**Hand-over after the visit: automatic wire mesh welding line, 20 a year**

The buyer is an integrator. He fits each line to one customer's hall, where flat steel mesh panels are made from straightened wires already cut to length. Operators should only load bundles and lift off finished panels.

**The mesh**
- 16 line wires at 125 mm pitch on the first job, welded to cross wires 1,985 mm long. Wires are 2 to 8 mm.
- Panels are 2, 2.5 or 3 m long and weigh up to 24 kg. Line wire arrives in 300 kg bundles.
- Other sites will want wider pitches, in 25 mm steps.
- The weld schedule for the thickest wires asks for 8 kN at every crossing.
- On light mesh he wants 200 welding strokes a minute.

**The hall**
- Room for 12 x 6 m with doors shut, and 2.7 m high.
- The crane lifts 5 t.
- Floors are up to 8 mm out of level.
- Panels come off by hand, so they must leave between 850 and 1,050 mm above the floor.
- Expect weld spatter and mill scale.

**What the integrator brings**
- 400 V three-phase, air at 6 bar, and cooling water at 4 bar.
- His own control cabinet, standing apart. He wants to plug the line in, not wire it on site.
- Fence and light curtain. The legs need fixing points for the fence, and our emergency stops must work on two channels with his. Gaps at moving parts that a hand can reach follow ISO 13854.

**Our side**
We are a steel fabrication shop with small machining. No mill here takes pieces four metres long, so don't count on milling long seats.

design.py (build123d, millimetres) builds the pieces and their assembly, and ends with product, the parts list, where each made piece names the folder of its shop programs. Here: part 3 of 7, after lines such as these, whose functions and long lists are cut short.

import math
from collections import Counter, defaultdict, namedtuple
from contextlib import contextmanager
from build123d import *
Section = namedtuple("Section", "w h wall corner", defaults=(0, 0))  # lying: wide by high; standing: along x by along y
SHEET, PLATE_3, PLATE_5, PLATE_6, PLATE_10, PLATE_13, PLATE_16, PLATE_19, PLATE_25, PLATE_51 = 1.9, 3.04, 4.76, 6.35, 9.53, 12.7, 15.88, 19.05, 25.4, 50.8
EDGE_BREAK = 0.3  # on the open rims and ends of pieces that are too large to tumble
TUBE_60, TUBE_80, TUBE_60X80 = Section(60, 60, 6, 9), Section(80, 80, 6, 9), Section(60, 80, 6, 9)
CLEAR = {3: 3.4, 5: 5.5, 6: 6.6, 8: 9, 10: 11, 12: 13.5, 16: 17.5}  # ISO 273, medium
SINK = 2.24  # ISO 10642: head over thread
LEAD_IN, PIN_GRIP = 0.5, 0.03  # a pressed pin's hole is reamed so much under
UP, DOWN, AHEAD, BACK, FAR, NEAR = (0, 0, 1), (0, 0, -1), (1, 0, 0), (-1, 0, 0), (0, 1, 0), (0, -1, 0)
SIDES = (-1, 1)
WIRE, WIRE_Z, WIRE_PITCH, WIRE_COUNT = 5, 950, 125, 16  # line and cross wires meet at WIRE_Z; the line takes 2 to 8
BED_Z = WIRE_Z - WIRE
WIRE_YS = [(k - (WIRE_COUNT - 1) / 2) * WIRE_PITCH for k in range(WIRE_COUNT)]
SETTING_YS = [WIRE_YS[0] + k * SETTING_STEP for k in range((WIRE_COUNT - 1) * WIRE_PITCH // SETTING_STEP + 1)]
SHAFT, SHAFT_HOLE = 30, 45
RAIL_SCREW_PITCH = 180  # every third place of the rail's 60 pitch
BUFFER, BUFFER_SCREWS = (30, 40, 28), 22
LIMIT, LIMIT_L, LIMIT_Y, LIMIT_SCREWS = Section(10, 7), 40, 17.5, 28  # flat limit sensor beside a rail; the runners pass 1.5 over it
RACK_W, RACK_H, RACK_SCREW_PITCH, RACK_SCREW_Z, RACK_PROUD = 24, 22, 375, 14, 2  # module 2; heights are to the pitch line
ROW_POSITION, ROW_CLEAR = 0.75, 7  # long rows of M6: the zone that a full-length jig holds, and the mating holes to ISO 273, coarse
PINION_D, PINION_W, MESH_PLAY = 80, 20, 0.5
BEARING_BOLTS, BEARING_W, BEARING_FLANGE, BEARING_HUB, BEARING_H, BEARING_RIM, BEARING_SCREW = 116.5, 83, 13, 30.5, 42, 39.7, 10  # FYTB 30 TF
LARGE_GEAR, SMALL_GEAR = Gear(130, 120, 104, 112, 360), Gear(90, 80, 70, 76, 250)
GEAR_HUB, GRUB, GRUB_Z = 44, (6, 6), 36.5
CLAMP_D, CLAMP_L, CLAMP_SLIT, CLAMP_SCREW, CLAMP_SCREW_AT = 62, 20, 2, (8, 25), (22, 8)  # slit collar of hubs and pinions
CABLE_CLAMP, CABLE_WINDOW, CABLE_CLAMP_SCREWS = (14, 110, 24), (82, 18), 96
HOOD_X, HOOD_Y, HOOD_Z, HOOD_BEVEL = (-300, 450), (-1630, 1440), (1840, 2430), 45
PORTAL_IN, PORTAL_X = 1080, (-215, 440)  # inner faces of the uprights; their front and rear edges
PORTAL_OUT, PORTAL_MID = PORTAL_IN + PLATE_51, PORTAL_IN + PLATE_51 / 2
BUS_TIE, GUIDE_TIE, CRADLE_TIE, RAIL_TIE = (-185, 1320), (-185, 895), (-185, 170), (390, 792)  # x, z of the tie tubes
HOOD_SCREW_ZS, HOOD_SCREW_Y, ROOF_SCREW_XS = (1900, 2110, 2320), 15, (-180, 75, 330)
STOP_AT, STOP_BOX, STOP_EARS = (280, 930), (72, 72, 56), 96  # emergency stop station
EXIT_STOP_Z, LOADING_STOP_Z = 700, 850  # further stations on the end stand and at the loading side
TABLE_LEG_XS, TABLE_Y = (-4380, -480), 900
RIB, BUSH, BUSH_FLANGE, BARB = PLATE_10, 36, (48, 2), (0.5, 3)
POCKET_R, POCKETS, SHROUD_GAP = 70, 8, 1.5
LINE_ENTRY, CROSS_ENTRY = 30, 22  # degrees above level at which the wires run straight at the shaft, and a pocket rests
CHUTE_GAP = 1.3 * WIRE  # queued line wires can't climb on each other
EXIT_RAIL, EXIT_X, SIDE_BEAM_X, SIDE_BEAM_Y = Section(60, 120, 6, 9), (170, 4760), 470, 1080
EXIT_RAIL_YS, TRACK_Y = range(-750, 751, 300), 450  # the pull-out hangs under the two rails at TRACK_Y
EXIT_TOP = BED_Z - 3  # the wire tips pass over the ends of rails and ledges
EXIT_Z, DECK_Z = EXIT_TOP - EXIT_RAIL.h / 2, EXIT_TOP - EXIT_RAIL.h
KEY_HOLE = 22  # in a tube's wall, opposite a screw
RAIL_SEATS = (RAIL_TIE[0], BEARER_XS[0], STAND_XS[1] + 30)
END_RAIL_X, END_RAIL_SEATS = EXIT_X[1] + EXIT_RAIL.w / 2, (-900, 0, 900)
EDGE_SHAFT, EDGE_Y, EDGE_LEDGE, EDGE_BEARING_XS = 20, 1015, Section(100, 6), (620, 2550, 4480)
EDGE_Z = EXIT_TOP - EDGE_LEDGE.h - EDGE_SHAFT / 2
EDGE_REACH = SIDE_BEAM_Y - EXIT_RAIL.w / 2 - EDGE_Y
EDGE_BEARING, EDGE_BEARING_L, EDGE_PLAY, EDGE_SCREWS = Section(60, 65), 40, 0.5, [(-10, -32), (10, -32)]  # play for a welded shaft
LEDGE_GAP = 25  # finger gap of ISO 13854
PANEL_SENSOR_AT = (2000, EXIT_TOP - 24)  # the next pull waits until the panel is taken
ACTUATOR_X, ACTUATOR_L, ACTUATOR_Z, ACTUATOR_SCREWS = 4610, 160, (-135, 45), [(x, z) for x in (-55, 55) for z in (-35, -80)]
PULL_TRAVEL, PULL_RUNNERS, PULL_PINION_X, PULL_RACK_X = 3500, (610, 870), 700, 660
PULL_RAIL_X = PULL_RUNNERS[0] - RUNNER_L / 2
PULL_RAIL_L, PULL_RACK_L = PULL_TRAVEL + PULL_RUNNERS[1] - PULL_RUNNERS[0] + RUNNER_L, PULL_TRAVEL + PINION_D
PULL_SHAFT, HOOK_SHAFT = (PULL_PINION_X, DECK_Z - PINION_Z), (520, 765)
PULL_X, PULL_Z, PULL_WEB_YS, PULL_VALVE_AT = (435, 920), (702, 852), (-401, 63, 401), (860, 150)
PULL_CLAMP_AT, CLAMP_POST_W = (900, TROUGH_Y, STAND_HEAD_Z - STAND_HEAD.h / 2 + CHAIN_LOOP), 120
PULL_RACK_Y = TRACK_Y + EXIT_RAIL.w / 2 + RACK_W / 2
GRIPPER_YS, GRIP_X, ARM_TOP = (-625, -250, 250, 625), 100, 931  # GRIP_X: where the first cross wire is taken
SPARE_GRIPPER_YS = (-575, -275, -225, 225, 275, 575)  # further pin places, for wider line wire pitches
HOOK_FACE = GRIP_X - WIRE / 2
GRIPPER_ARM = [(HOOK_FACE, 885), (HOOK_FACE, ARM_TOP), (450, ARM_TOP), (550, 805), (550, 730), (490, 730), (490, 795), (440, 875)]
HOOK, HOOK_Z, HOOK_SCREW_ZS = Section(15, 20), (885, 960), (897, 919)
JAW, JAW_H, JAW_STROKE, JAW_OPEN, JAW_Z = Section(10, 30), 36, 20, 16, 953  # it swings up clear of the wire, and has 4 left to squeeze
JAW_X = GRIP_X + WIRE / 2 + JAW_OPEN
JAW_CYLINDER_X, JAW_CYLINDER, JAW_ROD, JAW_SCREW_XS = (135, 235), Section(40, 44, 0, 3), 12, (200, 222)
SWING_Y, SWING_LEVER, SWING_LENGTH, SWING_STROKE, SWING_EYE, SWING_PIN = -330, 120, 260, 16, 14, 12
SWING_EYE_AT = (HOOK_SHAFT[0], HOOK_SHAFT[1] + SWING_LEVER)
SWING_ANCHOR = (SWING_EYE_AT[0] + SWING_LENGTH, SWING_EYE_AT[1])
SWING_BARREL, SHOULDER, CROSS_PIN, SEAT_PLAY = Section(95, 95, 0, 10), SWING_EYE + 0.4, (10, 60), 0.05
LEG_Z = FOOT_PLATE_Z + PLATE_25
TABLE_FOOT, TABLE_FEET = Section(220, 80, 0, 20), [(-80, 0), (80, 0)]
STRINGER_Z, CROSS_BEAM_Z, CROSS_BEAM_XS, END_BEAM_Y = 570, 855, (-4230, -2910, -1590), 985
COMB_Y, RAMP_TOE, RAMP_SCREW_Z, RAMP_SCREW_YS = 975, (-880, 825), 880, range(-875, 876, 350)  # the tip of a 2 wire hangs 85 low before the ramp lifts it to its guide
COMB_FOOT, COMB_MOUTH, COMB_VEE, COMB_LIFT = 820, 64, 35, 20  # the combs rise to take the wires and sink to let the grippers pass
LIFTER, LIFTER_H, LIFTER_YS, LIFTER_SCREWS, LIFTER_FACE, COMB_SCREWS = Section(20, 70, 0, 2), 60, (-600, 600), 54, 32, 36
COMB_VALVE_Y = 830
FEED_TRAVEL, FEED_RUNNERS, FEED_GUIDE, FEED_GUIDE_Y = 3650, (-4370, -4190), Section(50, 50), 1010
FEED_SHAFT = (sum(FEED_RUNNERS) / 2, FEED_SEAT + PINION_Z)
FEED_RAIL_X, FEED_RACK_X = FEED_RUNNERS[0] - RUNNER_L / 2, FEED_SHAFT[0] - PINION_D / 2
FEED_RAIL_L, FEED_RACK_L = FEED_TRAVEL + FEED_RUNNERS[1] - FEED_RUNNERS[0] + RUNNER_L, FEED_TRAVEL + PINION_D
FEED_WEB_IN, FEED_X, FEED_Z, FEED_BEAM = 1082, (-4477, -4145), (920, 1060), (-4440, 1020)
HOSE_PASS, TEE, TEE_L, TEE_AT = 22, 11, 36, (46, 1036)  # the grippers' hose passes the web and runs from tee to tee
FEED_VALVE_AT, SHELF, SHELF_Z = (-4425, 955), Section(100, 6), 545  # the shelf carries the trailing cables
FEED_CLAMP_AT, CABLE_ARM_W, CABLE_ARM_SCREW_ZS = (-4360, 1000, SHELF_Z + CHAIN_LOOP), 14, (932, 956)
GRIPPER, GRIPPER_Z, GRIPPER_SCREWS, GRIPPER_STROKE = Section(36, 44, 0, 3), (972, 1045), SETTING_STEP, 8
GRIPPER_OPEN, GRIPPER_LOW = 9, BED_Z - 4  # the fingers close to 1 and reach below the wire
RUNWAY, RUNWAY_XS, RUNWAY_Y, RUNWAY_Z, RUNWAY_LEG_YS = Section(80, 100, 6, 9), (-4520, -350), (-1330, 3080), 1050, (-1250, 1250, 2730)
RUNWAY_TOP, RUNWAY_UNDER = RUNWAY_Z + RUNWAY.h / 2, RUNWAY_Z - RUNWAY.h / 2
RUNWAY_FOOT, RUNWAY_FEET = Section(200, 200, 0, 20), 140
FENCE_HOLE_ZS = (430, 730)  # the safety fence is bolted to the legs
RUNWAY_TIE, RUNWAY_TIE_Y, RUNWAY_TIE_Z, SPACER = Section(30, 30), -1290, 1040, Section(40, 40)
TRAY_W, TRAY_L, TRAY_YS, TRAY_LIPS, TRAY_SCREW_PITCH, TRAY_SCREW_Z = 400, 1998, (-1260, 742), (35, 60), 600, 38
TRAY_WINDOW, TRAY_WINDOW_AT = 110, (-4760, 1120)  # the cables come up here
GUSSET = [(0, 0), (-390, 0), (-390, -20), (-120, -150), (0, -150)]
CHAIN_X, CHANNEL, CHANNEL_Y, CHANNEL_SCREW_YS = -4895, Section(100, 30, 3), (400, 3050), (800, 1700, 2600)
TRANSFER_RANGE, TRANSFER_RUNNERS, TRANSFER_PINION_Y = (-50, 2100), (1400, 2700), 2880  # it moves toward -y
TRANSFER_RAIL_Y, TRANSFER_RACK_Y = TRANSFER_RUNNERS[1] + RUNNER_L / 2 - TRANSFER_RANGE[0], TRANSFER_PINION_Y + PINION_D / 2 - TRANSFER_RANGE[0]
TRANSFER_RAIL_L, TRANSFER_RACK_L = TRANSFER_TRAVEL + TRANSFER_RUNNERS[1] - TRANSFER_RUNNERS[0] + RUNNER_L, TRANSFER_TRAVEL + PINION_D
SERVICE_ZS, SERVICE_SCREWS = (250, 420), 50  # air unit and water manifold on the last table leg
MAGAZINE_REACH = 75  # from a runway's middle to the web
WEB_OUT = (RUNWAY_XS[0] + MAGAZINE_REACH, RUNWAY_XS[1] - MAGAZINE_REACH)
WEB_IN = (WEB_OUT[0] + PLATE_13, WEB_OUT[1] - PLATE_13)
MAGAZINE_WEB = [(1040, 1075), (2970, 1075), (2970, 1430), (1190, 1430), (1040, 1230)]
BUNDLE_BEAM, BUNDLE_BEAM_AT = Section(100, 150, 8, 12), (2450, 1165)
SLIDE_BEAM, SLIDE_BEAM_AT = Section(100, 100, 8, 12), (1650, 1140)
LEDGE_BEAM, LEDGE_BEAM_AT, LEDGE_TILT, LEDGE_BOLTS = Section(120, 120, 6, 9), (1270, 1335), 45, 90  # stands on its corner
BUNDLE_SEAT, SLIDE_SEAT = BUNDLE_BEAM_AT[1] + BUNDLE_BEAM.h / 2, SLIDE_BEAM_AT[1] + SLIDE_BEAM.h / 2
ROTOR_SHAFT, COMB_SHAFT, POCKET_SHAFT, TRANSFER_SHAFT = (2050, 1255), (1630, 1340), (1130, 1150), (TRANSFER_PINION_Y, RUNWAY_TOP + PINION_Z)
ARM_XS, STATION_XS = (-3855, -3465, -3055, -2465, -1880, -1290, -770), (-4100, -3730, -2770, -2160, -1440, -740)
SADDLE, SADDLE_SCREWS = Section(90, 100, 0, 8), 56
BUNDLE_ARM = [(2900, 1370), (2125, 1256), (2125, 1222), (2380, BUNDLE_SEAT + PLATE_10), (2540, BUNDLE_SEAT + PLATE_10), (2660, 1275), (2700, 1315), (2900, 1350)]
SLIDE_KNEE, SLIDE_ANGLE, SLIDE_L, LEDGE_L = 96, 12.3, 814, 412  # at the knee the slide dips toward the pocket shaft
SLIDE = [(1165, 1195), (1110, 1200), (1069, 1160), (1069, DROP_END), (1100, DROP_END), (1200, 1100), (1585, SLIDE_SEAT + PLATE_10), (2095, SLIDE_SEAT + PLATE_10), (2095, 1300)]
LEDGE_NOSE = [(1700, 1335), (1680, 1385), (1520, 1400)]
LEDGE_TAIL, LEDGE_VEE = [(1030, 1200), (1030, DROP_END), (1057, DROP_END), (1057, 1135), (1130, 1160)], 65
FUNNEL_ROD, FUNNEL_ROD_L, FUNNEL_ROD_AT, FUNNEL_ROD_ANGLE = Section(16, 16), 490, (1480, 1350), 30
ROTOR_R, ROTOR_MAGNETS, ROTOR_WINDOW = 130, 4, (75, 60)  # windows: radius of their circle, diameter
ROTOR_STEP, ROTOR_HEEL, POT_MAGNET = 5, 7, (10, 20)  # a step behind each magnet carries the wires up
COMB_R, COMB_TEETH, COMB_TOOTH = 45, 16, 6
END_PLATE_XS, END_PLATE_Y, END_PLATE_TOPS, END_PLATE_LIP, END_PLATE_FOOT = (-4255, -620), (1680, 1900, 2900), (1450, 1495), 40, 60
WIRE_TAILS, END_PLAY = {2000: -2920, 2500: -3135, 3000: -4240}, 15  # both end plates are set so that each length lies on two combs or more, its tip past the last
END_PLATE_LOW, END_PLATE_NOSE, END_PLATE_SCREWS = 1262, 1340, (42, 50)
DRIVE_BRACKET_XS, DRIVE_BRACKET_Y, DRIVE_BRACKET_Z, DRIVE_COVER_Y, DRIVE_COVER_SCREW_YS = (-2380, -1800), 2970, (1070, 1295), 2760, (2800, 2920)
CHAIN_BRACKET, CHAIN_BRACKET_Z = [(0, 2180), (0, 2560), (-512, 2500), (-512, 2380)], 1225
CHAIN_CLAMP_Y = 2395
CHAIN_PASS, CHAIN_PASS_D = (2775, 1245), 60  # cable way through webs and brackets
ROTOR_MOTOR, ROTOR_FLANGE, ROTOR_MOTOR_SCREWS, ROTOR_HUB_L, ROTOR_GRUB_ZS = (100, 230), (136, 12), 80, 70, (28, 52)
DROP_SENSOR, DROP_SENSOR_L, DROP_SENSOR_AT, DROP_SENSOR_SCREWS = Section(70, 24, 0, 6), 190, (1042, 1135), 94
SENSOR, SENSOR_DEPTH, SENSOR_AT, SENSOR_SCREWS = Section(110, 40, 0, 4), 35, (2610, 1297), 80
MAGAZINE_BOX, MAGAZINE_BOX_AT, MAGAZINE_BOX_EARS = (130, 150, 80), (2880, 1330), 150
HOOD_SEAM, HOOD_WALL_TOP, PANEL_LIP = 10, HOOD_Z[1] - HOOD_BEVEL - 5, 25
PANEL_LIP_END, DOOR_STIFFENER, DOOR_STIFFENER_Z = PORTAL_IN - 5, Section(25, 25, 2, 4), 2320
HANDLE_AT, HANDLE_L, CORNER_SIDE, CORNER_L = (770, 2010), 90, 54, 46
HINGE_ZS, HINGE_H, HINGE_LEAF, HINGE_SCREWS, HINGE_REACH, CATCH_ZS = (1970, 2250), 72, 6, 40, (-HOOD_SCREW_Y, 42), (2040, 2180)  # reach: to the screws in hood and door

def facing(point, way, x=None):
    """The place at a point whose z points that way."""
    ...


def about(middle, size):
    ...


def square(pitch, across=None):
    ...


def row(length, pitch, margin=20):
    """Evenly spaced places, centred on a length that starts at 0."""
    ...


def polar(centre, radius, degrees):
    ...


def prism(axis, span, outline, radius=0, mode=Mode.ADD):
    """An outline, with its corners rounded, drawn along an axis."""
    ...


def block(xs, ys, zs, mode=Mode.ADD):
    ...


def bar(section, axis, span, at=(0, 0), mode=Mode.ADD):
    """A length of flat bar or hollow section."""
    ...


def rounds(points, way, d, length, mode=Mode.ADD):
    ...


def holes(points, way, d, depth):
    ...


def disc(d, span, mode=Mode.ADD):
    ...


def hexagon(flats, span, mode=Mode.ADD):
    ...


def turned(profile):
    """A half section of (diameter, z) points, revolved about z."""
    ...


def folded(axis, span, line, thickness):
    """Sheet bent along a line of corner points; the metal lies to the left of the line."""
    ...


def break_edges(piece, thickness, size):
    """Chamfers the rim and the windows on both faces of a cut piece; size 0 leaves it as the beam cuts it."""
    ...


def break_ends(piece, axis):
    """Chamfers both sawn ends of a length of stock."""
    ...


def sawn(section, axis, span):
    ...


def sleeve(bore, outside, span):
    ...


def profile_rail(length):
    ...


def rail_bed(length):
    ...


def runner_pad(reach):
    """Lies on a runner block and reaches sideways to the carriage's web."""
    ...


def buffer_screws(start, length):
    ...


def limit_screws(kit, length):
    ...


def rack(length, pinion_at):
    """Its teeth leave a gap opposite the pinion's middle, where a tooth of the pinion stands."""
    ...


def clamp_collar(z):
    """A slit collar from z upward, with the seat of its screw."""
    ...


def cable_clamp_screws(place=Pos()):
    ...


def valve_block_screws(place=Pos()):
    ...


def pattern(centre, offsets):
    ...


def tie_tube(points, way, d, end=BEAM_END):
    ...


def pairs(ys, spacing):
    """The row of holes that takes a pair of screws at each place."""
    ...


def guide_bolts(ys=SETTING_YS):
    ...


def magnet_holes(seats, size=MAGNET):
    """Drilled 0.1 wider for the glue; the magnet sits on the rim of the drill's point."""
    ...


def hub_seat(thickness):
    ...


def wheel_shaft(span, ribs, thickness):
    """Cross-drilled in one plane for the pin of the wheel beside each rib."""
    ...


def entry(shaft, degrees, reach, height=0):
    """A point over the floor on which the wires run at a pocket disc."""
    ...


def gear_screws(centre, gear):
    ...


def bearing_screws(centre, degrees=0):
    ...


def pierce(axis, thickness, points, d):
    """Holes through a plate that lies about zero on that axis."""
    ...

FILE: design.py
# ---- Exit rails

def rail_seats(points):
    holes([(x, y, EXIT_RAIL.h / 2) for x, y in points], DOWN, KEY_HOLE, EXIT_RAIL.wall)
    holes([(x, y, -EXIT_RAIL.h / 2) for x, y in points], UP, CLEAR[8], EXIT_RAIL.wall)


def exit_tube():
    bar(EXIT_RAIL, "X", EXIT_X)
    rail_seats([(x, 0) for x in RAIL_SEATS])


def make_exit_rail():
    with BuildPart() as rail:
        exit_tube()
        holes([(x, EXIT_RAIL.w / 2, PANEL_SENSOR_AT[1] - EXIT_Z) for x in about(PANEL_SENSOR_AT[0], SENSOR_SCREWS)], NEAR, 5, EXIT_RAIL.wall)
    return rail.part


def track_rail_rows():
    """Mouths of the tapped holes for the rail, and of those for the rack in both flanks, so that it serves either side."""
    under = -EXIT_RAIL.h / 2
    return ([(PULL_RAIL_X + x, 0, under) for x in row(PULL_RAIL_L, RAIL_SCREW_PITCH)],
            *([(PULL_RACK_X + x, y, under + RACK_SCREW_Z - RACK_PROUD) for x in row(PULL_RACK_L, RACK_SCREW_PITCH)] for y in about(0, EXIT_RAIL.w)))


def make_track_rail():
    with BuildPart() as rail:
        exit_tube()
        under, (for_rail, for_rack, _) = -EXIT_RAIL.h / 2, track_rail_rows()
        holes(for_rail, UP, 6, EXIT_RAIL.wall)
        holes([(x, y, under) for x, y in buffer_screws(PULL_RAIL_X, PULL_RAIL_L)], UP, 6, EXIT_RAIL.wall)
        holes([(PULL_RAIL_X + x, -LIMIT_Y, under) for x in limit_screws("Pullout", PULL_RAIL_L)], UP, 3, EXIT_RAIL.wall)
        holes(for_rack, FAR, 6, EXIT_RAIL.w)
    return rail.part


def edge_screws():
    return [p for x in EDGE_BEARING_XS for p in pattern((x, EDGE_Z), EDGE_SCREWS)]


def make_side_beam():
    with BuildPart() as beam:
        bar(EXIT_RAIL, "X", (SIDE_BEAM_X, EXIT_X[1]))
        break_ends(beam, "X")
        rail_seats([(x, 0) for x in RAIL_SEATS[1:]])
        pierce("Y", EXIT_RAIL.w, [(x, z - EXIT_Z) for x, z in edge_screws() + pattern((ACTUATOR_X, EDGE_Z), ACTUATOR_SCREWS)], 6)
    return beam.part


def make_end_rail():
    with BuildPart() as rail:
        bar(EXIT_RAIL, "Y", about(0, 2 * SIDE_BEAM_Y + EXIT_RAIL.w))
        break_ends(rail, "Y")
        rail_seats([(0, y) for y in END_RAIL_SEATS])
    return rail.part


def make_edge_bearing():
    """Plain bearing; its back, at +y, is screwed to the side beam."""
    with BuildPart() as bearing:
        bar(EDGE_BEARING, "X", about(0, EDGE_BEARING_L), (EDGE_REACH - EDGE_BEARING.w / 2, EXIT_TOP - EDGE_Z - EDGE_BEARING.h / 2))
        pierce("X", EDGE_BEARING_L, [(0, 0)], EDGE_SHAFT + EDGE_PLAY)
        pierce("Y", 2 * EDGE_REACH, EDGE_SCREWS, CLEAR[6])
    return bearing.part


def make_edge_shaft():
    return sleeve(0, EDGE_SHAFT, (EDGE_BEARING_XS[0] - EDGE_BEARING_L, ACTUATOR_X))


def make_edge_ledge():
    return sawn(EDGE_LEDGE, "X", (EDGE_BEARING_L / 2 + LEDGE_GAP, EDGE_BEARING_XS[1] - EDGE_BEARING_XS[0] - EDGE_BEARING_L / 2 - LEDGE_GAP))


def make_rotary_actuator():
    with BuildPart() as case:
        bar(Section(ACTUATOR_L, 2 * EDGE_REACH, 0, 8), "Z", ACTUATOR_Z)
        rounds([(s * 40, 0, ACTUATOR_Z[0] - 8) for s in SIDES], UP, 64, ACTUATOR_Z[1] - ACTUATOR_Z[0] + 16)  # cylinder caps
        pierce("X", ACTUATOR_L, [(0, 0)], 40.1)
        pierce("Y", 2 * EDGE_REACH, ACTUATOR_SCREWS, CLEAR[6])
    return case.part


def make_rotary_actuator_hub():
    with BuildPart() as hub:
        disc(40, about(0, ACTUATOR_L + 2))
        clamp_collar(ACTUATOR_L / 2 + 1)
        disc(EDGE_SHAFT, about(0, 2 * ACTUATOR_L), Mode.SUBTRACT)
    return hub.part


# ---- Pull-out carriage

def make_pullout_rail():
    return profile_rail(PULL_RAIL_L)


def make_pullout_rail_bed():
    return rail_bed(PULL_RAIL_L)


def make_pullout_rack():
    return rack(PULL_RACK_L, PULL_PINION_X - PULL_RACK_X)


def pullout_valve_place():
    return facing((*PULL_VALVE_AT, PULL_Z[0]), UP, FAR)


def make_pullout_floor(edge_break=EDGE_BREAK):
    with BuildPart() as floor:
        bar(Section(PULL_X[1] - PULL_X[0], 2 * PULL_WEB_YS[2] + 36, 0, 12), "Z", (-PLATE_10, 0), (sum(PULL_X) / 2, 0))
        holes([(x, y, 0) for x, y, _ in valve_block_screws(pullout_valve_place())], DOWN, 6, PLATE_10)
        break_edges(floor, PLATE_10, edge_break)
    return floor.part


def make_clamp_post():
    top = PULL_CLAMP_AT[2] - PULL_Z[0]
    with BuildPart() as post:
        block(about(0, PLATE_16), about(0, CLAMP_POST_W), (0, top))
        holes(cable_clamp_screws(Pos(0, 0, top)), DOWN, 6, 16)
    return post.part


def make_pullout_web():
    with BuildPart() as web:
        prism("Y", about(0, PLATE_13), [(PULL_X[0], PULL_Z[0]), (PULL_X[1], PULL_Z[0]), (PULL_X[1], PULL_Z[1]), (PULL_X[0], PULL_Z[1])], 8)
        pierce("Y", PLATE_13, [PULL_SHAFT, HOOK_SHAFT], SHAFT_HOLE)
        pierce("Y", PLATE_13, bearing_screws(PULL_SHAFT) + bearing_screws(HOOK_SHAFT), BEARING_SCREW)
        pierce("Y", PLATE_13, gear_screws(PULL_SHAFT, LARGE_GEAR), 8)
    return web.part


def make_pullout_pad():
    return runner_pad(TRACK_Y - PULL_WEB_YS[2] - PLATE_13 / 2)


def make_pullout_shaft():
    return sleeve(0, SHAFT, about(0, 2 * (PULL_RACK_Y + CLAMP_L) + PINION_W))


def swing_plate_y():
    return SWING_Y + (SHOULDER + PLATE_19) / 2


def make_hook_shaft():
    with BuildPart() as shaft:
        rounds([(0, GRIPPER_YS[0] - 20, 0)], FAR, SHAFT, 2 * GRIPPER_YS[-1] + 40)
        pierce("X", SHAFT, [(y, 0) for y in (*GRIPPER_YS, *SPARE_GRIPPER_YS, swing_plate_y())], CROSS_PIN[0] - PIN_GRIP)
    return shaft.part


def pinned_seat():
    pierce("Y", PLATE_19, [HOOK_SHAFT], SHAFT + SEAT_PLAY)
    holes([(HOOK_SHAFT[0] - CROSS_PIN[1] / 2, 0, HOOK_SHAFT[1])], AHEAD, *CROSS_PIN)


def make_gripper_arm():
    with BuildPart() as arm:
        prism("Y", about(0, PLATE_19), GRIPPER_ARM, 4)
        pinned_seat()
        holes([(HOOK_FACE, 0, z) for z in HOOK_SCREW_ZS], AHEAD, 6, 16)
        holes([(x, 0, ARM_TOP) for x in JAW_SCREW_XS], DOWN, 6, 17)
    return arm.part


def make_swing_lever():
    (x, z), top, half = HOOK_SHAFT, SWING_EYE_AT[1] + 20, CROSS_PIN[1] / 2
    with BuildPart() as lever:
        prism("Y", about(0, PLATE_19), [(x - half, z - 35), (x + half, z - 35), (x + half, z + 40), (x + 18, top), (x - 18, top), (x - half, z + 40)], 10)
        pinned_seat()
        pierce("Y", PLATE_19, [SWING_EYE_AT], 10)
    return lever.part


def make_swing_anchor():
    x, top = SWING_ANCHOR[0], SWING_ANCHOR[1] + 20
    with BuildPart() as anchor:
        prism("Y", about(0, PLATE_19), [(x + 10, PULL_Z[0]), (x + 120, PULL_Z[0]), (x + 20, top), (x - 20, top), (x - 20, top - 45), (x + 10, top - 90)], 10)
        pierce("Y", PLATE_19, [SWING_ANCHOR], 10)
    return anchor.part


def make_gripper_hook():
    with BuildPart() as hook:
        bar(HOOK, "Z", HOOK_Z)
        pierce("X", HOOK.w, [(0, z) for z in HOOK_SCREW_ZS], CLEAR[6])
    return hook.part


def make_gripper_jaw():
    with BuildPart() as jaw:
        bar(JAW, "Z", about(0, JAW_H), (JAW.w / 2, 0))
        with Locations(facing((0, 0, 0), BACK)):
            CounterSinkHole(CLEAR[6] / 2, SINK * 6 / 2, counter_sink_angle=90)
    return jaw.part


def make_jaw_cylinder():
    with BuildPart() as body:
        bar(JAW_CYLINDER, "X", JAW_CYLINDER_X)
        holes([(JAW_CYLINDER_X[0], 0, 0)], AHEAD, JAW_ROD + 0.1, 45)
        holes([(x, 0, JAW_CYLINDER.h / 2) for x in JAW_SCREW_XS], DOWN, CLEAR[6], JAW_CYLINDER.h)
    return body.part


def make_jaw_cylinder_rod():
    with BuildPart() as rod:
        rounds([(JAW_X + JAW.w, 0, 0)], AHEAD, JAW_ROD, JAW_CYLINDER_X[0] + 45 - JAW_X - JAW.w)
        holes([(JAW_X + JAW.w, 0, 0)], AHEAD, 6, 14)
    return rod.part


def cylinder_eye(way):
    rounds([(0, -SWING_EYE / 2, 0)], FAR, 32, SWING_EYE)
    block((0, 40 * way), about(0, SWING_EYE), about(0, 24))
    pierce("Y", SWING_EYE, [(0, 0)], SWING_PIN)


def make_swing_cylinder():
    with BuildPart() as body:
        bar(SWING_BARREL, "X", (-170, -40))
        holes([(-170, 0, 0)], AHEAD, 20.1, 80)
        cylinder_eye(-1)
    return body.part


def make_swing_cylinder_rod():
    with BuildPart() as rod:
        rounds([(36, 0, 0)], AHEAD, 20, SWING_LENGTH - 36 - 90)
        cylinder_eye(1)
    return rod.part


def make_shoulder_screw():
    with BuildPart() as screw:
        turned([(0, -16), (10, -16), (10, 0), (SWING_PIN - 0.05, 0), (SWING_PIN - 0.05, SHOULDER), (18, SHOULDER), (18, SHOULDER + 8), (0, SHOULDER + 8)])
        hexagon(6, (SHOULDER + 3, SHOULDER + 8), Mode.SUBTRACT)
    return screw.part


# ---- Input table

def foot_plate(section, feet):
    with BuildPart() as plate:
        bar(section, "Z", (0, PLATE_25))
        holes([(x, y, 0) for x, y in feet], UP, 20, PLATE_25)
    return plate.part


def make_table_foot_plate():
    return foot_plate(TABLE_FOOT, TABLE_FEET)


def make_short_table_leg():
    return sawn(TUBE_60, "Z", (LEG_Z, STRINGER_Z + TUBE_60X80.h / 2))


def make_long_table_leg():
    with BuildPart() as leg:
        bar(TUBE_60, "Z", (LEG_Z, GUIDE_TIE[1] - TUBE_60.h / 2))
        pierce("Y", TUBE_60.h, [(0, CRADLE_TIE[1])], CLEAR[16])
        holes([(0, -TUBE_60.h / 2, v) for z in SERVICE_ZS for v in about(z, SERVICE_SCREWS)], FAR, 6, TUBE_60.wall)
    return leg.part


def make_table_stringer():
    return sawn(TUBE_60X80, "X", about(0, TABLE_LEG_XS[1] - TABLE_LEG_XS[0] - TUBE_60.w))


def make_cable_shelf():
    return sawn(SHELF, "X", about(0, TABLE_LEG_XS[1] - TABLE_LEG_XS[0] - 2 * TUBE_60.w))


def make_table_post():
    return sawn(TUBE_60, "Z", (STRINGER_Z + TUBE_60X80.h / 2, CROSS_BEAM_Z - TUBE_60X80.h / 2))


def comb_valve_place(x):
    return facing((x - TUBE_60X80.w / 2, COMB_VALVE_Y, CROSS_BEAM_Z), BACK)

def make_table_cross_beam():
    with BuildPart() as beam:
        bar(TUBE_60X80, "Y", about(0, 2 * FEED_GUIDE_Y + FEED_GUIDE.w))
        break_ends(beam, "Y")
        holes([(TUBE_60X80.w / 2, y, 0) for y in pairs(LIFTER_YS, LIFTER_SCREWS)], BACK, 6, TUBE_60X80.wall)
        holes([(x, y, 0) for x, y, _ in valve_block_screws(comb_valve_place(0))], AHEAD, 6, TUBE_60X80.wall)
    return beam.part


def make_table_end_beam():
    with BuildPart() as beam:
        add(tie_tube(guide_bolts(), DOWN, 6, END_BEAM_Y))
        holes([(-TUBE_60.w / 2, y, RAMP_SCREW_Z - GUIDE_TIE[1]) for y in RAMP_SCREW_YS], AHEAD, 6, TUBE_60.wall)
    return beam.part


def make_entry_ramp(edge_break=EDGE_BREAK):
    with BuildPart() as ramp:
        folded("Y", (-COMB_Y, COMB_Y), [(0, RAMP_SCREW_Z - 12), (0, BED_Z + 1), (RAMP_TOE[0] - TABLE_LEG_XS[1] + TUBE_60.w / 2, RAMP_TOE[1])], PLATE_3)
        holes([(0, y, RAMP_SCREW_Z) for y in RAMP_SCREW_YS], BACK, CLEAR[6], PLATE_3)
        break_edges(ramp, PLATE_3, edge_break)
    return ramp.part


def lifter_slider(play, stroke, mode):
    """The guided foot of the lifter's table, or the room that it sweeps."""
    span = (5 - LIFTER_H / 2, LIFTER_H / 2 - 5 - COMB_LIFT + stroke)
    block((6 - play, 14 + play), about(0, 24 + 2 * play), span, mode)
    block((14, LIFTER.w + 1), about(0, 16 + 2 * play), span, mode)


def make_comb_lifter():
    with BuildPart() as lifter:
        bar(LIFTER, "Z", about(0, LIFTER_H), (LIFTER.w / 2, 0))
        lifter_slider(0.05, COMB_LIFT, Mode.SUBTRACT)
        holes([(0, y, 0) for y in about(0, LIFTER_SCREWS)], AHEAD, CLEAR[6], LIFTER.w)
    return lifter.part


def make_comb_lifter_table():
    with BuildPart() as table:
        lifter_slider(0, 0, Mode.ADD)
        block((LIFTER.w + 0.5, LIFTER_FACE), about(0, LIFTER.h / 2), about(0, LIFTER_H))
        holes([(LIFTER_FACE, 0, z) for z in about(0, COMB_SCREWS)], BACK, 6, LIFTER_FACE - LIFTER.w)
    return table.part


def make_wire_comb(edge_break=EDGE_BREAK):
    """A change part for each line wire pitch. Raised, its vees centre the wires at the grippers' height."""
    slope = math.radians(COMB_VEE)
    root = WIRE_Z - WIRE / 2 - WIRE / 2 / math.cos(slope) - COMB_LIFT
    top = root + COMB_MOUTH / 2 * math.tan(slope)
    notch = [(-COMB_MOUTH / 2, top), (0, root), (COMB_MOUTH / 2, top)]
    with BuildPart() as comb:
        prism("X", about(0, PLATE_6), [(COMB_Y, top), (COMB_Y, COMB_FOOT), (-COMB_Y, COMB_FOOT), (-COMB_Y, top), *(p for y in WIRE_YS for p in pattern((y, 0), notch))])
        pierce("X", PLATE_6, [(y, z) for y in LIFTER_YS for z in about(CROSS_BEAM_Z, COMB_SCREWS)], CLEAR[6])
        break_edges(comb, PLATE_6, edge_break)
    return comb.part


# ---- Line wire feeder

def feeder_guide_rows():
    """Mouths of the tapped holes for the rail, and of those for the rack."""
    top = FEED_GUIDE.h / 2
    return ([(x - FEED_RAIL_L / 2, 0, top) for x in row(FEED_RAIL_L, RAIL_SCREW_PITCH)],
            [(x - FEED_RACK_L / 2, FEED_GUIDE.w / 2, top + RACK_PROUD - RACK_SCREW_Z) for x in row(FEED_RACK_L, RACK_SCREW_PITCH)])


def make_feeder_guide():
    """Rail and rack are both centred on it, so that it serves either side."""
    top, (for_rail, for_rack) = FEED_GUIDE.h / 2, feeder_guide_rows()
    with BuildPart() as guide:
        bar(FEED_GUIDE, "X", about(0, FEED_RAIL_L + 2 * BUFFER[0] + 10))
        holes(for_rail, DOWN, 6, 13)
        holes([(x, y, top) for x, y in buffer_screws(-FEED_RAIL_L / 2, FEED_RAIL_L)], DOWN, 6, 13)
        holes([(x - FEED_RAIL_L / 2, -LIMIT_Y, top) for x in limit_screws("Feeder", FEED_RAIL_L)], DOWN, 3, 7)
        holes(for_rack, NEAR, 6, 12)
    return guide.part


def make_feeder_rail():
    return profile_rail(FEED_RAIL_L)


def make_feeder_rail_bed():
    return rail_bed(FEED_RAIL_L)


def make_feeder_rack():
    return rack(FEED_RACK_L, FEED_SHAFT[0] - FEED_RACK_X)


def feeder_valve_place():
    return facing((FEED_VALVE_AT[0], FEED_WEB_IN + PLATE_13, FEED_VALVE_AT[1]), FAR, BACK)


def gripper_hose():
    return FEED_BEAM[0] + TUBE_60.w / 2 + TEE_AT[0], TEE_AT[1]


def make_feeder_web(edge_break=EDGE_BREAK):
    with BuildPart() as web:
        prism("Y", about(0, PLATE_13), [(FEED_X[0], FEED_Z[0]), (FEED_X[1], FEED_Z[0]), (FEED_X[1], FEED_Z[1]), (FEED_X[0], FEED_Z[1])], 8)
        pierce("Y", PLATE_13, [FEED_SHAFT], SHAFT_HOLE)
        pierce("Y", PLATE_13, [gripper_hose()], HOSE_PASS)
        pierce("Y", PLATE_13, [(FEED_CLAMP_AT[0], z) for z in CABLE_ARM_SCREW_ZS], CLEAR[6])
        pierce("Y", PLATE_13, [(x, z) for x, _, z in valve_block_screws(feeder_valve_place())], 6)
        pierce("Y", PLATE_13, bearing_screws(FEED_SHAFT), BEARING_SCREW)
        pierce("Y", PLATE_13, gear_screws(FEED_SHAFT, LARGE_GEAR), 8)
        break_edges(web, PLATE_13, edge_break)
    return web.part


def make_cable_arm():
    (_, y, z), inner, top = FEED_CLAMP_AT, FEED_WEB_IN - CABLE_ARM_W, CABLE_ARM_SCREW_ZS[1] + 10
    toe = y - CABLE_CLAMP[1] / 2 - 3
    with BuildPart() as arm:
        prism("X", about(0, PLATE_16), [(FEED_WEB_IN, top), (inner, top), (inner, z), (toe, z), (toe, z - 22), (FEED_WEB_IN, z - 22)], 3)
        holes(cable_clamp_screws(Pos(0, y, z)), DOWN, 6, 16)
        holes([(0, FEED_WEB_IN, v) for v in CABLE_ARM_SCREW_ZS], NEAR, 6, CABLE_ARM_W)
    return arm.part


def make_feeder_pad():
    return runner_pad(FEED_WEB_IN - FEED_GUIDE_Y)


def make_feeder_beam():
    return tie_tube([(0, y, 0) for y in pairs(SETTING_YS, GRIPPER_SCREWS)], BACK, 5, FEED_WEB_IN)


def make_feeder_shaft():
    return sleeve(0, SHAFT, (-FEED_WEB_IN - PLATE_13 - BEARING_H, FEED_WEB_IN + PLATE_13 + LARGE_GEAR.depth + CLAMP_L))


def gripper_slider(play, stroke, mode):
    """The moving finger with its slide, or the room that it sweeps."""
    block((8.2 - play, 31 + play), (GRIPPER_OPEN - WIRE / 2 - stroke, 12), (GRIPPER_LOW, 978), mode)
    block((5 - play, 31 + play), (2 - stroke, 16), (978 - play, 990 + play), mode)


def make_wire_gripper():
    with BuildPart() as gripper:
        bar(GRIPPER, "Z", GRIPPER_Z, (GRIPPER.w / 2, 0))
        prism("Z", (GRIPPER_LOW, GRIPPER_Z[0]), pattern((0, -WIRE / 2), [(4, -7), (31, -7), (31, -5), (20, 0), (4, 0)]))  # fixed finger with its lead-in
        block((4, 8), (-WIRE / 2, GRIPPER_OPEN - WIRE / 2), (GRIPPER_LOW, GRIPPER_Z[0]))  # heel that lines up the wire ends
        block((GRIPPER.w, TEE_AT[0]), about(0, TEE - 2), about(TEE_AT[1], TEE - 2))
        rounds([(TEE_AT[0], -TEE_L / 2, TEE_AT[1])], FAR, TEE, TEE_L)  # push-in tee
        gripper_slider(0.05, GRIPPER_STROKE, Mode.SUBTRACT)
        holes([(0, y, FEED_BEAM[1]) for y in about(0, GRIPPER_SCREWS)], AHEAD, CLEAR[5], GRIPPER.w)
    return gripper.part


def make_wire_gripper_finger():
    with BuildPart() as finger:
        gripper_slider(0, 0, Mode.ADD)
        prism("Z", (GRIPPER_LOW, GRIPPER_Z[0]), pattern((0, GRIPPER_OPEN - WIRE / 2), [(20, 0), (31, 0), (31, 4)]), mode=Mode.SUBTRACT)  # lead-in
    return finger.part


# ---- Runways

def make_runway_foot_plate():
    return foot_plate(RUNWAY_FOOT, square(RUNWAY_FEET))


def make_runway_leg():
    with BuildPart() as leg:
        bar(TUBE_80, "Z", (LEG_Z, RUNWAY_UNDER))
        holes([(0, TUBE_80.h / 2, z) for z in about(LOADING_STOP_Z, STOP_EARS)], NEAR, 8, TUBE_80.wall)
        holes([(0, -TUBE_80.h / 2, z) for z in FENCE_HOLE_ZS], FAR, CLEAR[12], TUBE_80.h)
    return leg.part


def runway_seats(ys, side):
    """Screw holes in the wall on that side, with key holes opposite."""
    for s, d in ((side, CLEAR[12]), (-side, KEY_HOLE)):
        holes([(s * RUNWAY.w / 2, y, RUNWAY_TIE_Z - RUNWAY_Z) for y in ys], (-s, 0, 0), d, RUNWAY.wall)


def runway_rows(inward):
    """Mouths of the tapped holes for the rail, and of those for the rack."""
    top = RUNWAY.h / 2
    return ([(0, TRANSFER_RAIL_Y - y, top) for y in row(TRANSFER_RAIL_L, RAIL_SCREW_PITCH)],
            [(inward * RUNWAY.w / 2, TRANSFER_RACK_Y - y, top + RACK_PROUD - RACK_SCREW_Z) for y in row(TRANSFER_RACK_L, RACK_SCREW_PITCH)])


def runway(beam, inward):
    bar(RUNWAY, "Y", RUNWAY_Y)
    break_ends(beam, "Y")
    for_rail, for_rack = runway_rows(inward)
    holes(for_rail, DOWN, 6, RUNWAY.wall)
    holes([(x, TRANSFER_RAIL_Y - y, RUNWAY.h / 2) for y, x in buffer_screws(0, TRANSFER_RAIL_L)], DOWN, 6, RUNWAY.wall)
    holes(for_rack, (-inward, 0, 0), 6, RUNWAY.wall + 1)
    runway_seats([RUNWAY_TIE_Y], inward)


def tray_screw_ys():
    return [start + y for start in TRAY_YS for y in row(TRAY_L, TRAY_SCREW_PITCH)]


def tray_row():
    return [(-RUNWAY.w / 2, y, TRAY_SCREW_Z - RUNWAY.h / 2) for y in tray_screw_ys()]


def make_left_runway():
    with BuildPart() as beam:
        runway(beam, 1)
        holes(tray_row(), AHEAD, 6, RUNWAY.wall)
    return beam.part


def make_right_runway():
    with BuildPart() as beam:
        runway(beam, -1)
        runway_seats([s * PORTAL_MID for s in SIDES], 1)
        holes([(LIMIT_Y, TRANSFER_RAIL_Y - y, RUNWAY.h / 2) for y in limit_screws("Transfer", TRANSFER_RAIL_L)], DOWN, 3, RUNWAY.wall)
    return beam.part


def make_transfer_rail():
    return profile_rail(TRANSFER_RAIL_L)


def make_transfer_rail_bed():
    return rail_bed(TRANSFER_RAIL_L)


def make_transfer_rack():
    return rack(TRANSFER_RACK_L, TRANSFER_RACK_Y - TRANSFER_PINION_Y)


def make_runway_tie():
    half = (RUNWAY_XS[1] - RUNWAY_XS[0] - RUNWAY.w) / 2
    with BuildPart() as tie:
        bar(RUNWAY_TIE, "X", (-half, half))
        for s in SIDES:
            holes([(s * half, 0, 0)], (-s, 0, 0), 12, 30)
    return tie.part


def make_runway_spacer():
    span = (RUNWAY_XS[1] + RUNWAY.w / 2, PORTAL_X[0])
    with BuildPart() as spacer:
        bar(SPACER, "X", span)
        holes([(span[0], 0, 0)], AHEAD, CLEAR[12], span[1] - span[0])
    return spacer.part


def make_tray_gusset(edge_break=EDGE_BREAK):
    with BuildPart() as gusset:
        prism("Y", about(0, PLATE_6), GUSSET, 3)
        break_edges(gusset, PLATE_6, edge_break)
    return gusset.part


def make_near_chain_tray(edge_break=EDGE_BREAK):
    with BuildPart() as tray:
        folded("Y", (0, TRAY_L), [(-TRAY_W, TRAY_LIPS[0]), (-TRAY_W, 0), (0, 0), (0, TRAY_LIPS[1])], PLATE_3)
        holes([(0, y, TRAY_SCREW_Z) for y in row(TRAY_L, TRAY_SCREW_PITCH)], BACK, ROW_CLEAR, PLATE_3)
        break_edges(tray, PLATE_3, edge_break)
    return tray.part


def make_far_chain_tray(edge_break=EDGE_BREAK):
    with BuildPart() as tray:
        add(make_near_chain_tray(edge_break=0))
        holes([(CHAIN_X - RUNWAY_XS[0] + RUNWAY.w / 2, y - TRAY_YS[1], 0) for y in CHANNEL_SCREW_YS], UP, CLEAR[6], PLATE_3)
        holes([(TRAY_WINDOW_AT[0] - RUNWAY_XS[0] + RUNWAY.w / 2, TRAY_WINDOW_AT[1] - TRAY_YS[1], 0)], UP, TRAY_WINDOW, PLATE_3)
        break_edges(tray, PLATE_3, edge_break)
    return tray.part


def make_chain_channel():
    with BuildPart() as channel:
        block(about(0, CHANNEL.w), CHANNEL_Y, (0, CHANNEL.h))
        block(about(0, CHANNEL.w - 2 * CHANNEL.wall), CHANNEL_Y, (CHANNEL.wall, CHANNEL.h), Mode.SUBTRACT)
        break_ends(channel, "Y")
        holes([(0, y, 0) for y in CHANNEL_SCREW_YS], UP, CLEAR[6], CHANNEL.wall)
    return channel.part


# ---- Line wire magazine

def magazine_web():
    prism("X", about(0, PLATE_13), MAGAZINE_WEB, 12)
    pierce("X", PLATE_13, [ROTOR_SHAFT, COMB_SHAFT, POCKET_SHAFT, TRANSFER_SHAFT], SHAFT_HOLE)
    pierce("X", PLATE_13, bearing_screws(TRANSFER_SHAFT), BEARING_SCREW)
    pierce("X", PLATE_13, [CHAIN_PASS], CHAIN_PASS_D)
    pierce("X", PLATE_13, ledge_bolts(LEDGE_BEAM_AT, 90), CLEAR[16])


def magazine_box_screws():
    return [(y, MAGAZINE_BOX_AT[1]) for y in about(MAGAZINE_BOX_AT[0], MAGAZINE_BOX_EARS)]


def make_left_magazine_web(edge_break=EDGE_BREAK):
    with BuildPart() as web:
        magazine_web()
        pierce("X", PLATE_13, bearing_screws(POCKET_SHAFT) + bearing_screws(COMB_SHAFT, 90), BEARING_SCREW)
        pierce("X", PLATE_13, pattern(ROTOR_SHAFT, square(ROTOR_MOTOR_SCREWS)), 8)
        pierce("X", PLATE_13, magazine_box_screws(), 6)
        break_edges(web, PLATE_13, edge_break)
    return web.part


def make_right_magazine_web(edge_break=EDGE_BREAK):
    with BuildPart() as web:
        magazine_web()
        pierce("X", PLATE_13, bearing_screws(ROTOR_SHAFT), BEARING_SCREW)
        pierce("X", PLATE_13, gear_screws(POCKET_SHAFT, SMALL_GEAR) + gear_screws(COMB_SHAFT, SMALL_GEAR), 8)
        break_edges(web, PLATE_13, edge_break)
    return web.part


def saddle_screws(xs):
    return [(u, 0) for x in xs for u in about(x, SADDLE_SCREWS)]


def end_plate_screws(settings=()):
    places = {*zip(END_PLATE_XS, SIDES), *(place for length, tail in settings for place in ((tail - END_PLAY, -1), (tail + length + END_PLAY, 1)))}
    return [(x + s * END_PLATE_SCREWS[0], y) for x, s in sorted(places) for y in about(0, END_PLATE_SCREWS[1])]


def station_beam(section, points):
    with BuildPart() as beam:
        bar(section, "X", WEB_IN)
        holes([(x, y, section.h / 2) for x, y in points], DOWN, 8, section.wall)
    return beam.part


def make_bundle_beam():
    return station_beam(BUNDLE_BEAM, saddle_screws(ARM_XS) + end_plate_screws(WIRE_TAILS.items()))


def make_slide_beam():
    return station_beam(SLIDE_BEAM, saddle_screws(STATION_XS))


def make_ledge_beam():
    return sawn(LEDGE_BEAM, "X", (WEB_IN[0] + PLATE_19, WEB_IN[1] - PLATE_19))


def ledge_bolts(centre, degrees):
    return [polar(centre, s * LEDGE_BOLTS / 2, degrees) for s in SIDES]


def make_ledge_beam_end():
    with BuildPart() as end:
        bar(Section(LEDGE_BEAM.w, LEDGE_BEAM.h, 0, LEDGE_BEAM.corner), "X", about(0, PLATE_19))
        pierce("X", PLATE_19, ledge_bolts((0, 0), 90 - LEDGE_TILT), 16)
    return end.part


def make_saddle():
    with BuildPart() as saddle:
        bar(SADDLE, "Z", (0, PLATE_10))
        holes([(x, y, 0) for x, y in saddle_screws([0])], UP, CLEAR[8], PLATE_10)
    return saddle.part


def make_bundle_arm(edge_break=EDGE_BREAK):
    with BuildPart() as arm:
        prism("X", about(0, PLATE_16), BUNDLE_ARM, 8)
        pierce("X", PLATE_16, [(y, SENSOR_AT[1]) for y in about(SENSOR_AT[0], SENSOR_SCREWS)], 5)
        break_edges(arm, PLATE_16, edge_break)
    return arm.part


def slide_knee():
    return entry(POCKET_SHAFT, LINE_ENTRY, SLIDE_KNEE)


def make_wire_slide(edge_break=EDGE_BREAK):
    """Strips the wires off the magnets, leads them down to the pocket disc and ends as the rear drop guide."""
    with BuildPart() as slide:
        prism("X", about(0, RIB), [polar(slide_knee(), SLIDE_L, SLIDE_ANGLE), slide_knee(), entry(POCKET_SHAFT, LINE_ENTRY, POCKET_R - 10), *SLIDE], 5)
        pierce("X", RIB, [ROTOR_SHAFT, POCKET_SHAFT], BUSH)
        break_edges(slide, RIB, edge_break)
    return slide.part


def make_upper_ledge(edge_break=EDGE_BREAK):
    """Keeps the wires in one layer, shrouds the pocket disc and ends as the front drop guide."""
    knee = polar(slide_knee(), CHUTE_GAP, (SLIDE_ANGLE + LINE_ENTRY) / 2 + 90)
    y, z = LEDGE_BEAM_AT[0], LEDGE_BEAM_AT[1] - LEDGE_BEAM.w / math.sqrt(2)
    with BuildPart() as ledge:
        prism("X", about(0, RIB), [entry(POCKET_SHAFT, LINE_ENTRY, POCKET_R - 10, CHUTE_GAP), knee, polar(knee, LEDGE_L, SLIDE_ANGLE), *LEDGE_NOSE, (y + LEDGE_VEE, z + LEDGE_VEE), (y, z), (y - LEDGE_VEE, z + LEDGE_VEE), *LEDGE_TAIL], 5)
        pierce("X", RIB, [POCKET_SHAFT], 2 * (POCKET_R + SHROUD_GAP))
        pierce("X", RIB, [COMB_SHAFT], BUSH)
        pierce("X", RIB, [(DROP_SENSOR_AT[0], v) for v in about(DROP_SENSOR_AT[1], DROP_SENSOR_SCREWS)], 5)
        break_edges(ledge, RIB, edge_break)
    return ledge.part


def make_funnel_rod():
    return sawn(FUNNEL_ROD, "Y", (0, FUNNEL_ROD_L))


def magnet_seats():
    return [facing((*polar((0, 0), ROTOR_R - ROTOR_STEP, k * 360 / ROTOR_MAGNETS), PLATE_16 / 2), (*polar((0, 0), -1, k * 360 / ROTOR_MAGNETS), 0), UP) for k in range(ROTOR_MAGNETS)]


def make_magnet_wheel():
    with BuildPart() as wheel:
        with BuildSketch():
            Circle(ROTOR_R)
            with PolarLocations(ROTOR_R - ROTOR_STEP, ROTOR_MAGNETS):
                with Locations((0, -ROTOR_HEEL)):
                    Rectangle(ROTOR_R, ROTOR_R, align=Align.MIN, mode=Mode.SUBTRACT)
            with PolarLocations(ROTOR_WINDOW[0], ROTOR_MAGNETS, 180 / ROTOR_MAGNETS):
                Circle(ROTOR_WINDOW[1] / 2, mode=Mode.SUBTRACT)
        extrude(amount=PLATE_16)
        hub_seat(PLATE_16)
        magnet_holes(magnet_seats(), POT_MAGNET)
    return wheel.part


def make_pot_magnet():
    return sleeve(0, POT_MAGNET[0], (0, POT_MAGNET[1]))


def make_comb_wheel():
    with BuildPart() as wheel:
        prism("Z", (0, PLATE_6), [polar((0, 0), r, (k + phase) * 360 / COMB_TEETH) for k in range(COMB_TEETH) for r, phase in ((COMB_R, 0), (COMB_R, 0.25), (COMB_R - COMB_TOOTH, 0.7))])
        hub_seat(PLATE_6)
    return wheel.part


def make_rotor_shaft():
    return wheel_shaft((WEB_OUT[0] - ROTOR_HUB_L + 2, WEB_OUT[1] + BEARING_H), STATION_XS, PLATE_16)


def make_comb_shaft():
    return wheel_shaft((WEB_OUT[0] - BEARING_H, WEB_OUT[1] + SMALL_GEAR.depth + CLAMP_L), STATION_XS, PLATE_6)


def make_pocket_shaft():
    return wheel_shaft((WEB_OUT[0] - BEARING_H, WEB_IN[1]), STATION_XS, PLATE_6)


def make_transfer_shaft():
    return sleeve(0, SHAFT, about(sum(RUNWAY_XS) / 2, RUNWAY_XS[1] - RUNWAY_XS[0] - RUNWAY.w - RACK_W + PINION_W + 2 * CLAMP_L))


def end_plate(side, top, edge_break):
    """Lines up the bundle's ends; its lip and its foot turn away from the wires."""
    front, shoulder, rear = END_PLATE_Y
    line = [(side * END_PLATE_FOOT, BUNDLE_SEAT), (0, BUNDLE_SEAT), (0, top), (side * END_PLATE_LIP, top + END_PLATE_LIP)]
    across, foot = about(0, 3 * END_PLATE_FOOT), about(BUNDLE_BEAM_AT[0], 3 * BUNDLE_BEAM.w)
    with BuildPart() as plate:
        folded("Y", (front, rear), line[::-side], PLATE_5)
        for ys in ((front, foot[0]), (foot[1], rear)):
            block(across, ys, (BUNDLE_SEAT, END_PLATE_LOW), Mode.SUBTRACT)
        prism("X", across, [(front, END_PLATE_NOSE), (shoulder, top - 10), (shoulder, top + 2 * END_PLATE_LIP), (front, top + 2 * END_PLATE_LIP)], mode=Mode.SUBTRACT)
        pierce("X", END_PLATE_FOOT, [ROTOR_SHAFT], SHAFT_HOLE)
        holes([(side * END_PLATE_SCREWS[0], y, BUNDLE_SEAT) for y in about(BUNDLE_BEAM_AT[0], END_PLATE_SCREWS[1])], UP, CLEAR[8], PLATE_5)
        break_edges(plate, PLATE_5, edge_break)
    return plate.part


def make_left_end_plate(edge_break=EDGE_BREAK):
    return end_plate(-1, END_PLATE_TOPS[0], edge_break)


def make_right_end_plate(edge_break=EDGE_BREAK):
    return end_plate(1, END_PLATE_TOPS[1], edge_break)


def make_drive_bracket(edge_break=EDGE_BREAK):
    y, (low, high) = BUNDLE_BEAM_AT[0] + BUNDLE_BEAM.w / 2, about(BUNDLE_BEAM_AT[1], BUNDLE_BEAM.h - 2 * BUNDLE_BEAM.corner)
    with BuildPart() as bracket:
        prism("X", about(0, PLATE_13), [(y, low), (DRIVE_COVER_Y, DRIVE_BRACKET_Z[0]), (DRIVE_BRACKET_Y, DRIVE_BRACKET_Z[0]), (DRIVE_BRACKET_Y, DRIVE_BRACKET_Z[1]), (DRIVE_COVER_Y, DRIVE_BRACKET_Z[1]), (y, high)], 6)
        pierce("X", PLATE_13, [TRANSFER_SHAFT], SHAFT_HOLE)
        pierce("X", PLATE_13, [CHAIN_PASS], CHAIN_PASS_D)
        pierce("X", PLATE_13, gear_screws(TRANSFER_SHAFT, LARGE_GEAR), 8)
        holes([(0, v, DRIVE_BRACKET_Z[1]) for v in DRIVE_COVER_SCREW_YS], DOWN, 6, 16)
        break_edges(bracket, PLATE_13, edge_break)
    return bracket.part


def make_drive_cover(edge_break=EDGE_BREAK):
    top = DRIVE_BRACKET_Z[1]
    with BuildPart() as cover:
        folded("X", (DRIVE_BRACKET_XS[0] - 15, DRIVE_BRACKET_XS[1] + 15), [(DRIVE_COVER_Y, top), (DRIVE_BRACKET_Y + 1, top), (DRIVE_BRACKET_Y + 1, DRIVE_BRACKET_Z[0])], SHEET)
        holes([(x, y, top) for x in DRIVE_BRACKET_XS for y in DRIVE_COVER_SCREW_YS], UP, CLEAR[6], SHEET)
        break_edges(cover, SHEET, edge_break)
    return cover.part


def make_transfer_pad():
    return runner_pad(MAGAZINE_REACH)


def make_chain_bracket(edge_break=EDGE_BREAK):
    with BuildPart() as bracket:
        prism("Z", (0, PLATE_10), CHAIN_BRACKET, 6)
        holes(cable_clamp_screws(facing((CHAIN_X - WEB_OUT[0], CHAIN_CLAMP_Y, 0), UP, FAR)), UP, 6, PLATE_10)
        break_edges(bracket, PLATE_10, edge_break)
    return bracket.part


def make_rotor_motor():
    (d, length), (flange, t) = ROTOR_MOTOR, ROTOR_FLANGE
    with BuildPart() as motor:
        turned([(0, 0), (flange, 0), (flange, t), (d - 20, t), (d - 20, 75), (d - 4, 80), (d - 4, length - 60), (d, length - 60), (d, length - 8), (d - 16, length), (0, length)])
        block((0, d / 2 + 25), about(0, 55), (95, 160))  # terminal box
        disc(GEAR_HUB + 0.1, (0, ROTOR_HUB_L + 0.5), Mode.SUBTRACT)
        holes([(0, 0, z) for z in ROTOR_GRUB_ZS], NEAR, 10, d)  # for the key
        holes([(x, y, 0) for x, y in square(ROTOR_MOTOR_SCREWS)], UP, CLEAR[8], t)
    return motor.part


def make_rotor_motor_hub():
    with BuildPart() as hub:
        add(sleeve(SHAFT, GEAR_HUB, (1, ROTOR_HUB_L)))
        holes([(0, 0, z) for z in ROTOR_GRUB_ZS], NEAR, GRUB[0], GEAR_HUB)
    return hub.part


def make_drop_sensor():
    with BuildPart() as sensor:
        bar(DROP_SENSOR, "Z", (0, DROP_SENSOR_L))
        bar(Section(DROP_SENSOR_SCREWS + 16, DROP_SENSOR.h, 0, 6), "Z", (0, 4))
        holes([(x, 0, 0) for x in about(0, DROP_SENSOR_SCREWS)], UP, CLEAR[5], 4)
    return sensor.part


def make_bundle_sensor():
    with BuildPart() as sensor:
        bar(SENSOR, "X", (0, SENSOR_DEPTH))
        holes([(0, y, 0) for y in about(0, SENSOR_SCREWS)], AHEAD, CLEAR[5], SENSOR_DEPTH)
    return sensor.part


def enclosure(size, ears, d):
    """A terminal box on z = 0 with its lid seam and fixing ears."""
    w, h, depth = size
    bar(Section(w, h, 0, 6), "Z", (0, depth - 22))
    bar(Section(w - 8, h - 8, 0, 4), "Z", (0, depth - 10))
    bar(Section(w, h, 0, 6), "Z", (depth - 18, depth))
    for x, y in ears:
        block((0, x + math.copysign(10, x)), about(y, 24), (0, 4))
    holes([(x, y, 0) for x, y in ears], UP, CLEAR[d], 4)


def make_magazine_box():
    with BuildPart() as box:
        enclosure(MAGAZINE_BOX, [(x, 0) for x in about(0, MAGAZINE_BOX_EARS)], 6)
    return box.part


# ---- Hood

def make_hood_roof(edge_break=EDGE_BREAK):
    (front, rear), top, lip = HOOD_X, HOOD_Z[1], HOOD_BEVEL - 2
    with BuildPart() as roof:
        line = [(rear - 2, top - lip), (rear - HOOD_BEVEL, top), (front + HOOD_BEVEL, top), (front + 2, top - lip)]
        folded("Y", (HOOD_Y[0] + HOOD_BEVEL, HOOD_Y[1] - HOOD_BEVEL), line, SHEET)
        holes([(x, s * PORTAL_MID, top) for x in ROOF_SCREW_XS for s in SIDES], DOWN, CLEAR[6], SHEET)
        break_edges(roof, SHEET, edge_break)
    return roof.part


def corner_tab():
    """Folds in from the top of an upright bevel, whose face is x = 0, and closes the corner where three bevels meet."""
    rise = math.degrees(math.atan(math.sqrt(2)))
    with BuildPart() as tab:
        folded("Y", about(0, CORNER_SIDE), [polar((0, 0), CORNER_L, rise), (0, 0), (0, -20)], SHEET)
        with BuildSketch(Plane.XY.rotated((0, -rise, 0))):
            with BuildLine():
                Polyline((4, CORNER_SIDE / 2), (CORNER_L, CORNER_SIDE / 2), (CORNER_L, 2), close=True)
            make_face()
            mirror(about=Plane.XZ)
        extrude(amount=2 * SHEET, both=True, mode=Mode.SUBTRACT)
    return tab.part


def hood_end(side, y):
    (front, rear), seam, bevel = HOOD_X, side * (PORTAL_MID + HOOD_SEAM / 2), y - side * HOOD_BEVEL
    plan = [(rear, seam), (rear, bevel), (rear - HOOD_BEVEL, y), (front + HOOD_BEVEL, y), (front, bevel), (front, seam)]
    eave = [(y, HOOD_WALL_TOP - 20), (y, HOOD_Z[1] - HOOD_BEVEL), (bevel + 2 * side, HOOD_Z[1] - 2)]
    with BuildPart() as end:
        folded("Z", (HOOD_Z[0], HOOD_WALL_TOP), plan[::side], SHEET)
        folded("X", (front + HOOD_BEVEL + 5, rear - HOOD_BEVEL - 5), eave[::side], SHEET)
        for e, x in zip(SIDES, HOOD_X):
            add(facing((x - e * HOOD_BEVEL / 2, (y + bevel) / 2, HOOD_Z[1] - HOOD_BEVEL), UP, (-e, -side, 0)) * corner_tab())
        holes([(front, side * (PORTAL_MID + HOOD_SCREW_Y), z) for z in HOOD_SCREW_ZS], AHEAD, CLEAR[6], rear - front)
    return end.part


def hinge_screws(leaf):
    """In the hood (0) or in the door (1)."""
    return [(HINGE_REACH[leaf] - PORTAL_MID, z) for z in pairs(HINGE_ZS, HINGE_SCREWS)]


def make_near_hood_end(edge_break=EDGE_BREAK):
    with BuildPart() as end:
        add(hood_end(-1, HOOD_Y[0]))
        holes([(HOOD_X[0], y, z) for y, z in hinge_screws(0)], AHEAD, CLEAR[6], SHEET)
        break_edges(end, SHEET, edge_break)
    return end.part


def make_far_hood_end(edge_break=EDGE_BREAK):
    with BuildPart() as end:
        add(hood_end(1, HOOD_Y[1]))
        break_edges(end, SHEET, edge_break)
    return end.part


def hood_panel():
    """Its face lies on x = 0, and its lower edge folds in between the uprights."""
    half = PORTAL_MID - HOOD_SEAM / 2
    folded("Y", (-half, half), [(0, HOOD_WALL_TOP - HOOD_SEAM), (0, HOOD_Z[0]), (PANEL_LIP, HOOD_Z[0])], SHEET)
    for s in SIDES:
        block((0, PANEL_LIP), (s * PANEL_LIP_END, s * half), about(HOOD_Z[0], 16), Mode.SUBTRACT)


def handle_screws():
    return [(HANDLE_AT[0], z) for z in about(HANDLE_AT[1], HANDLE_L)]


def make_hood_door(edge_break=EDGE_BREAK):
    with BuildPart() as door:
        hood_panel()
        pierce("X", 2 * SHEET, handle_screws() + hinge_screws(1), CLEAR[6])
        break_edges(door, SHEET, edge_break)
    return door.part


def make_door_stiffener():
    return sawn(DOOR_STIFFENER, "Y", (-PANEL_LIP_END, PANEL_LIP_END))


def make_hood_back(edge_break=EDGE_BREAK):
    with BuildPart() as back:
        hood_panel()
        holes([(0, s * (PORTAL_MID - HOOD_SCREW_Y), z) for s in SIDES for z in HOOD_SCREW_ZS], AHEAD, CLEAR[6], SHEET)
        break_edges(back, SHEET, edge_break)
    return back.part
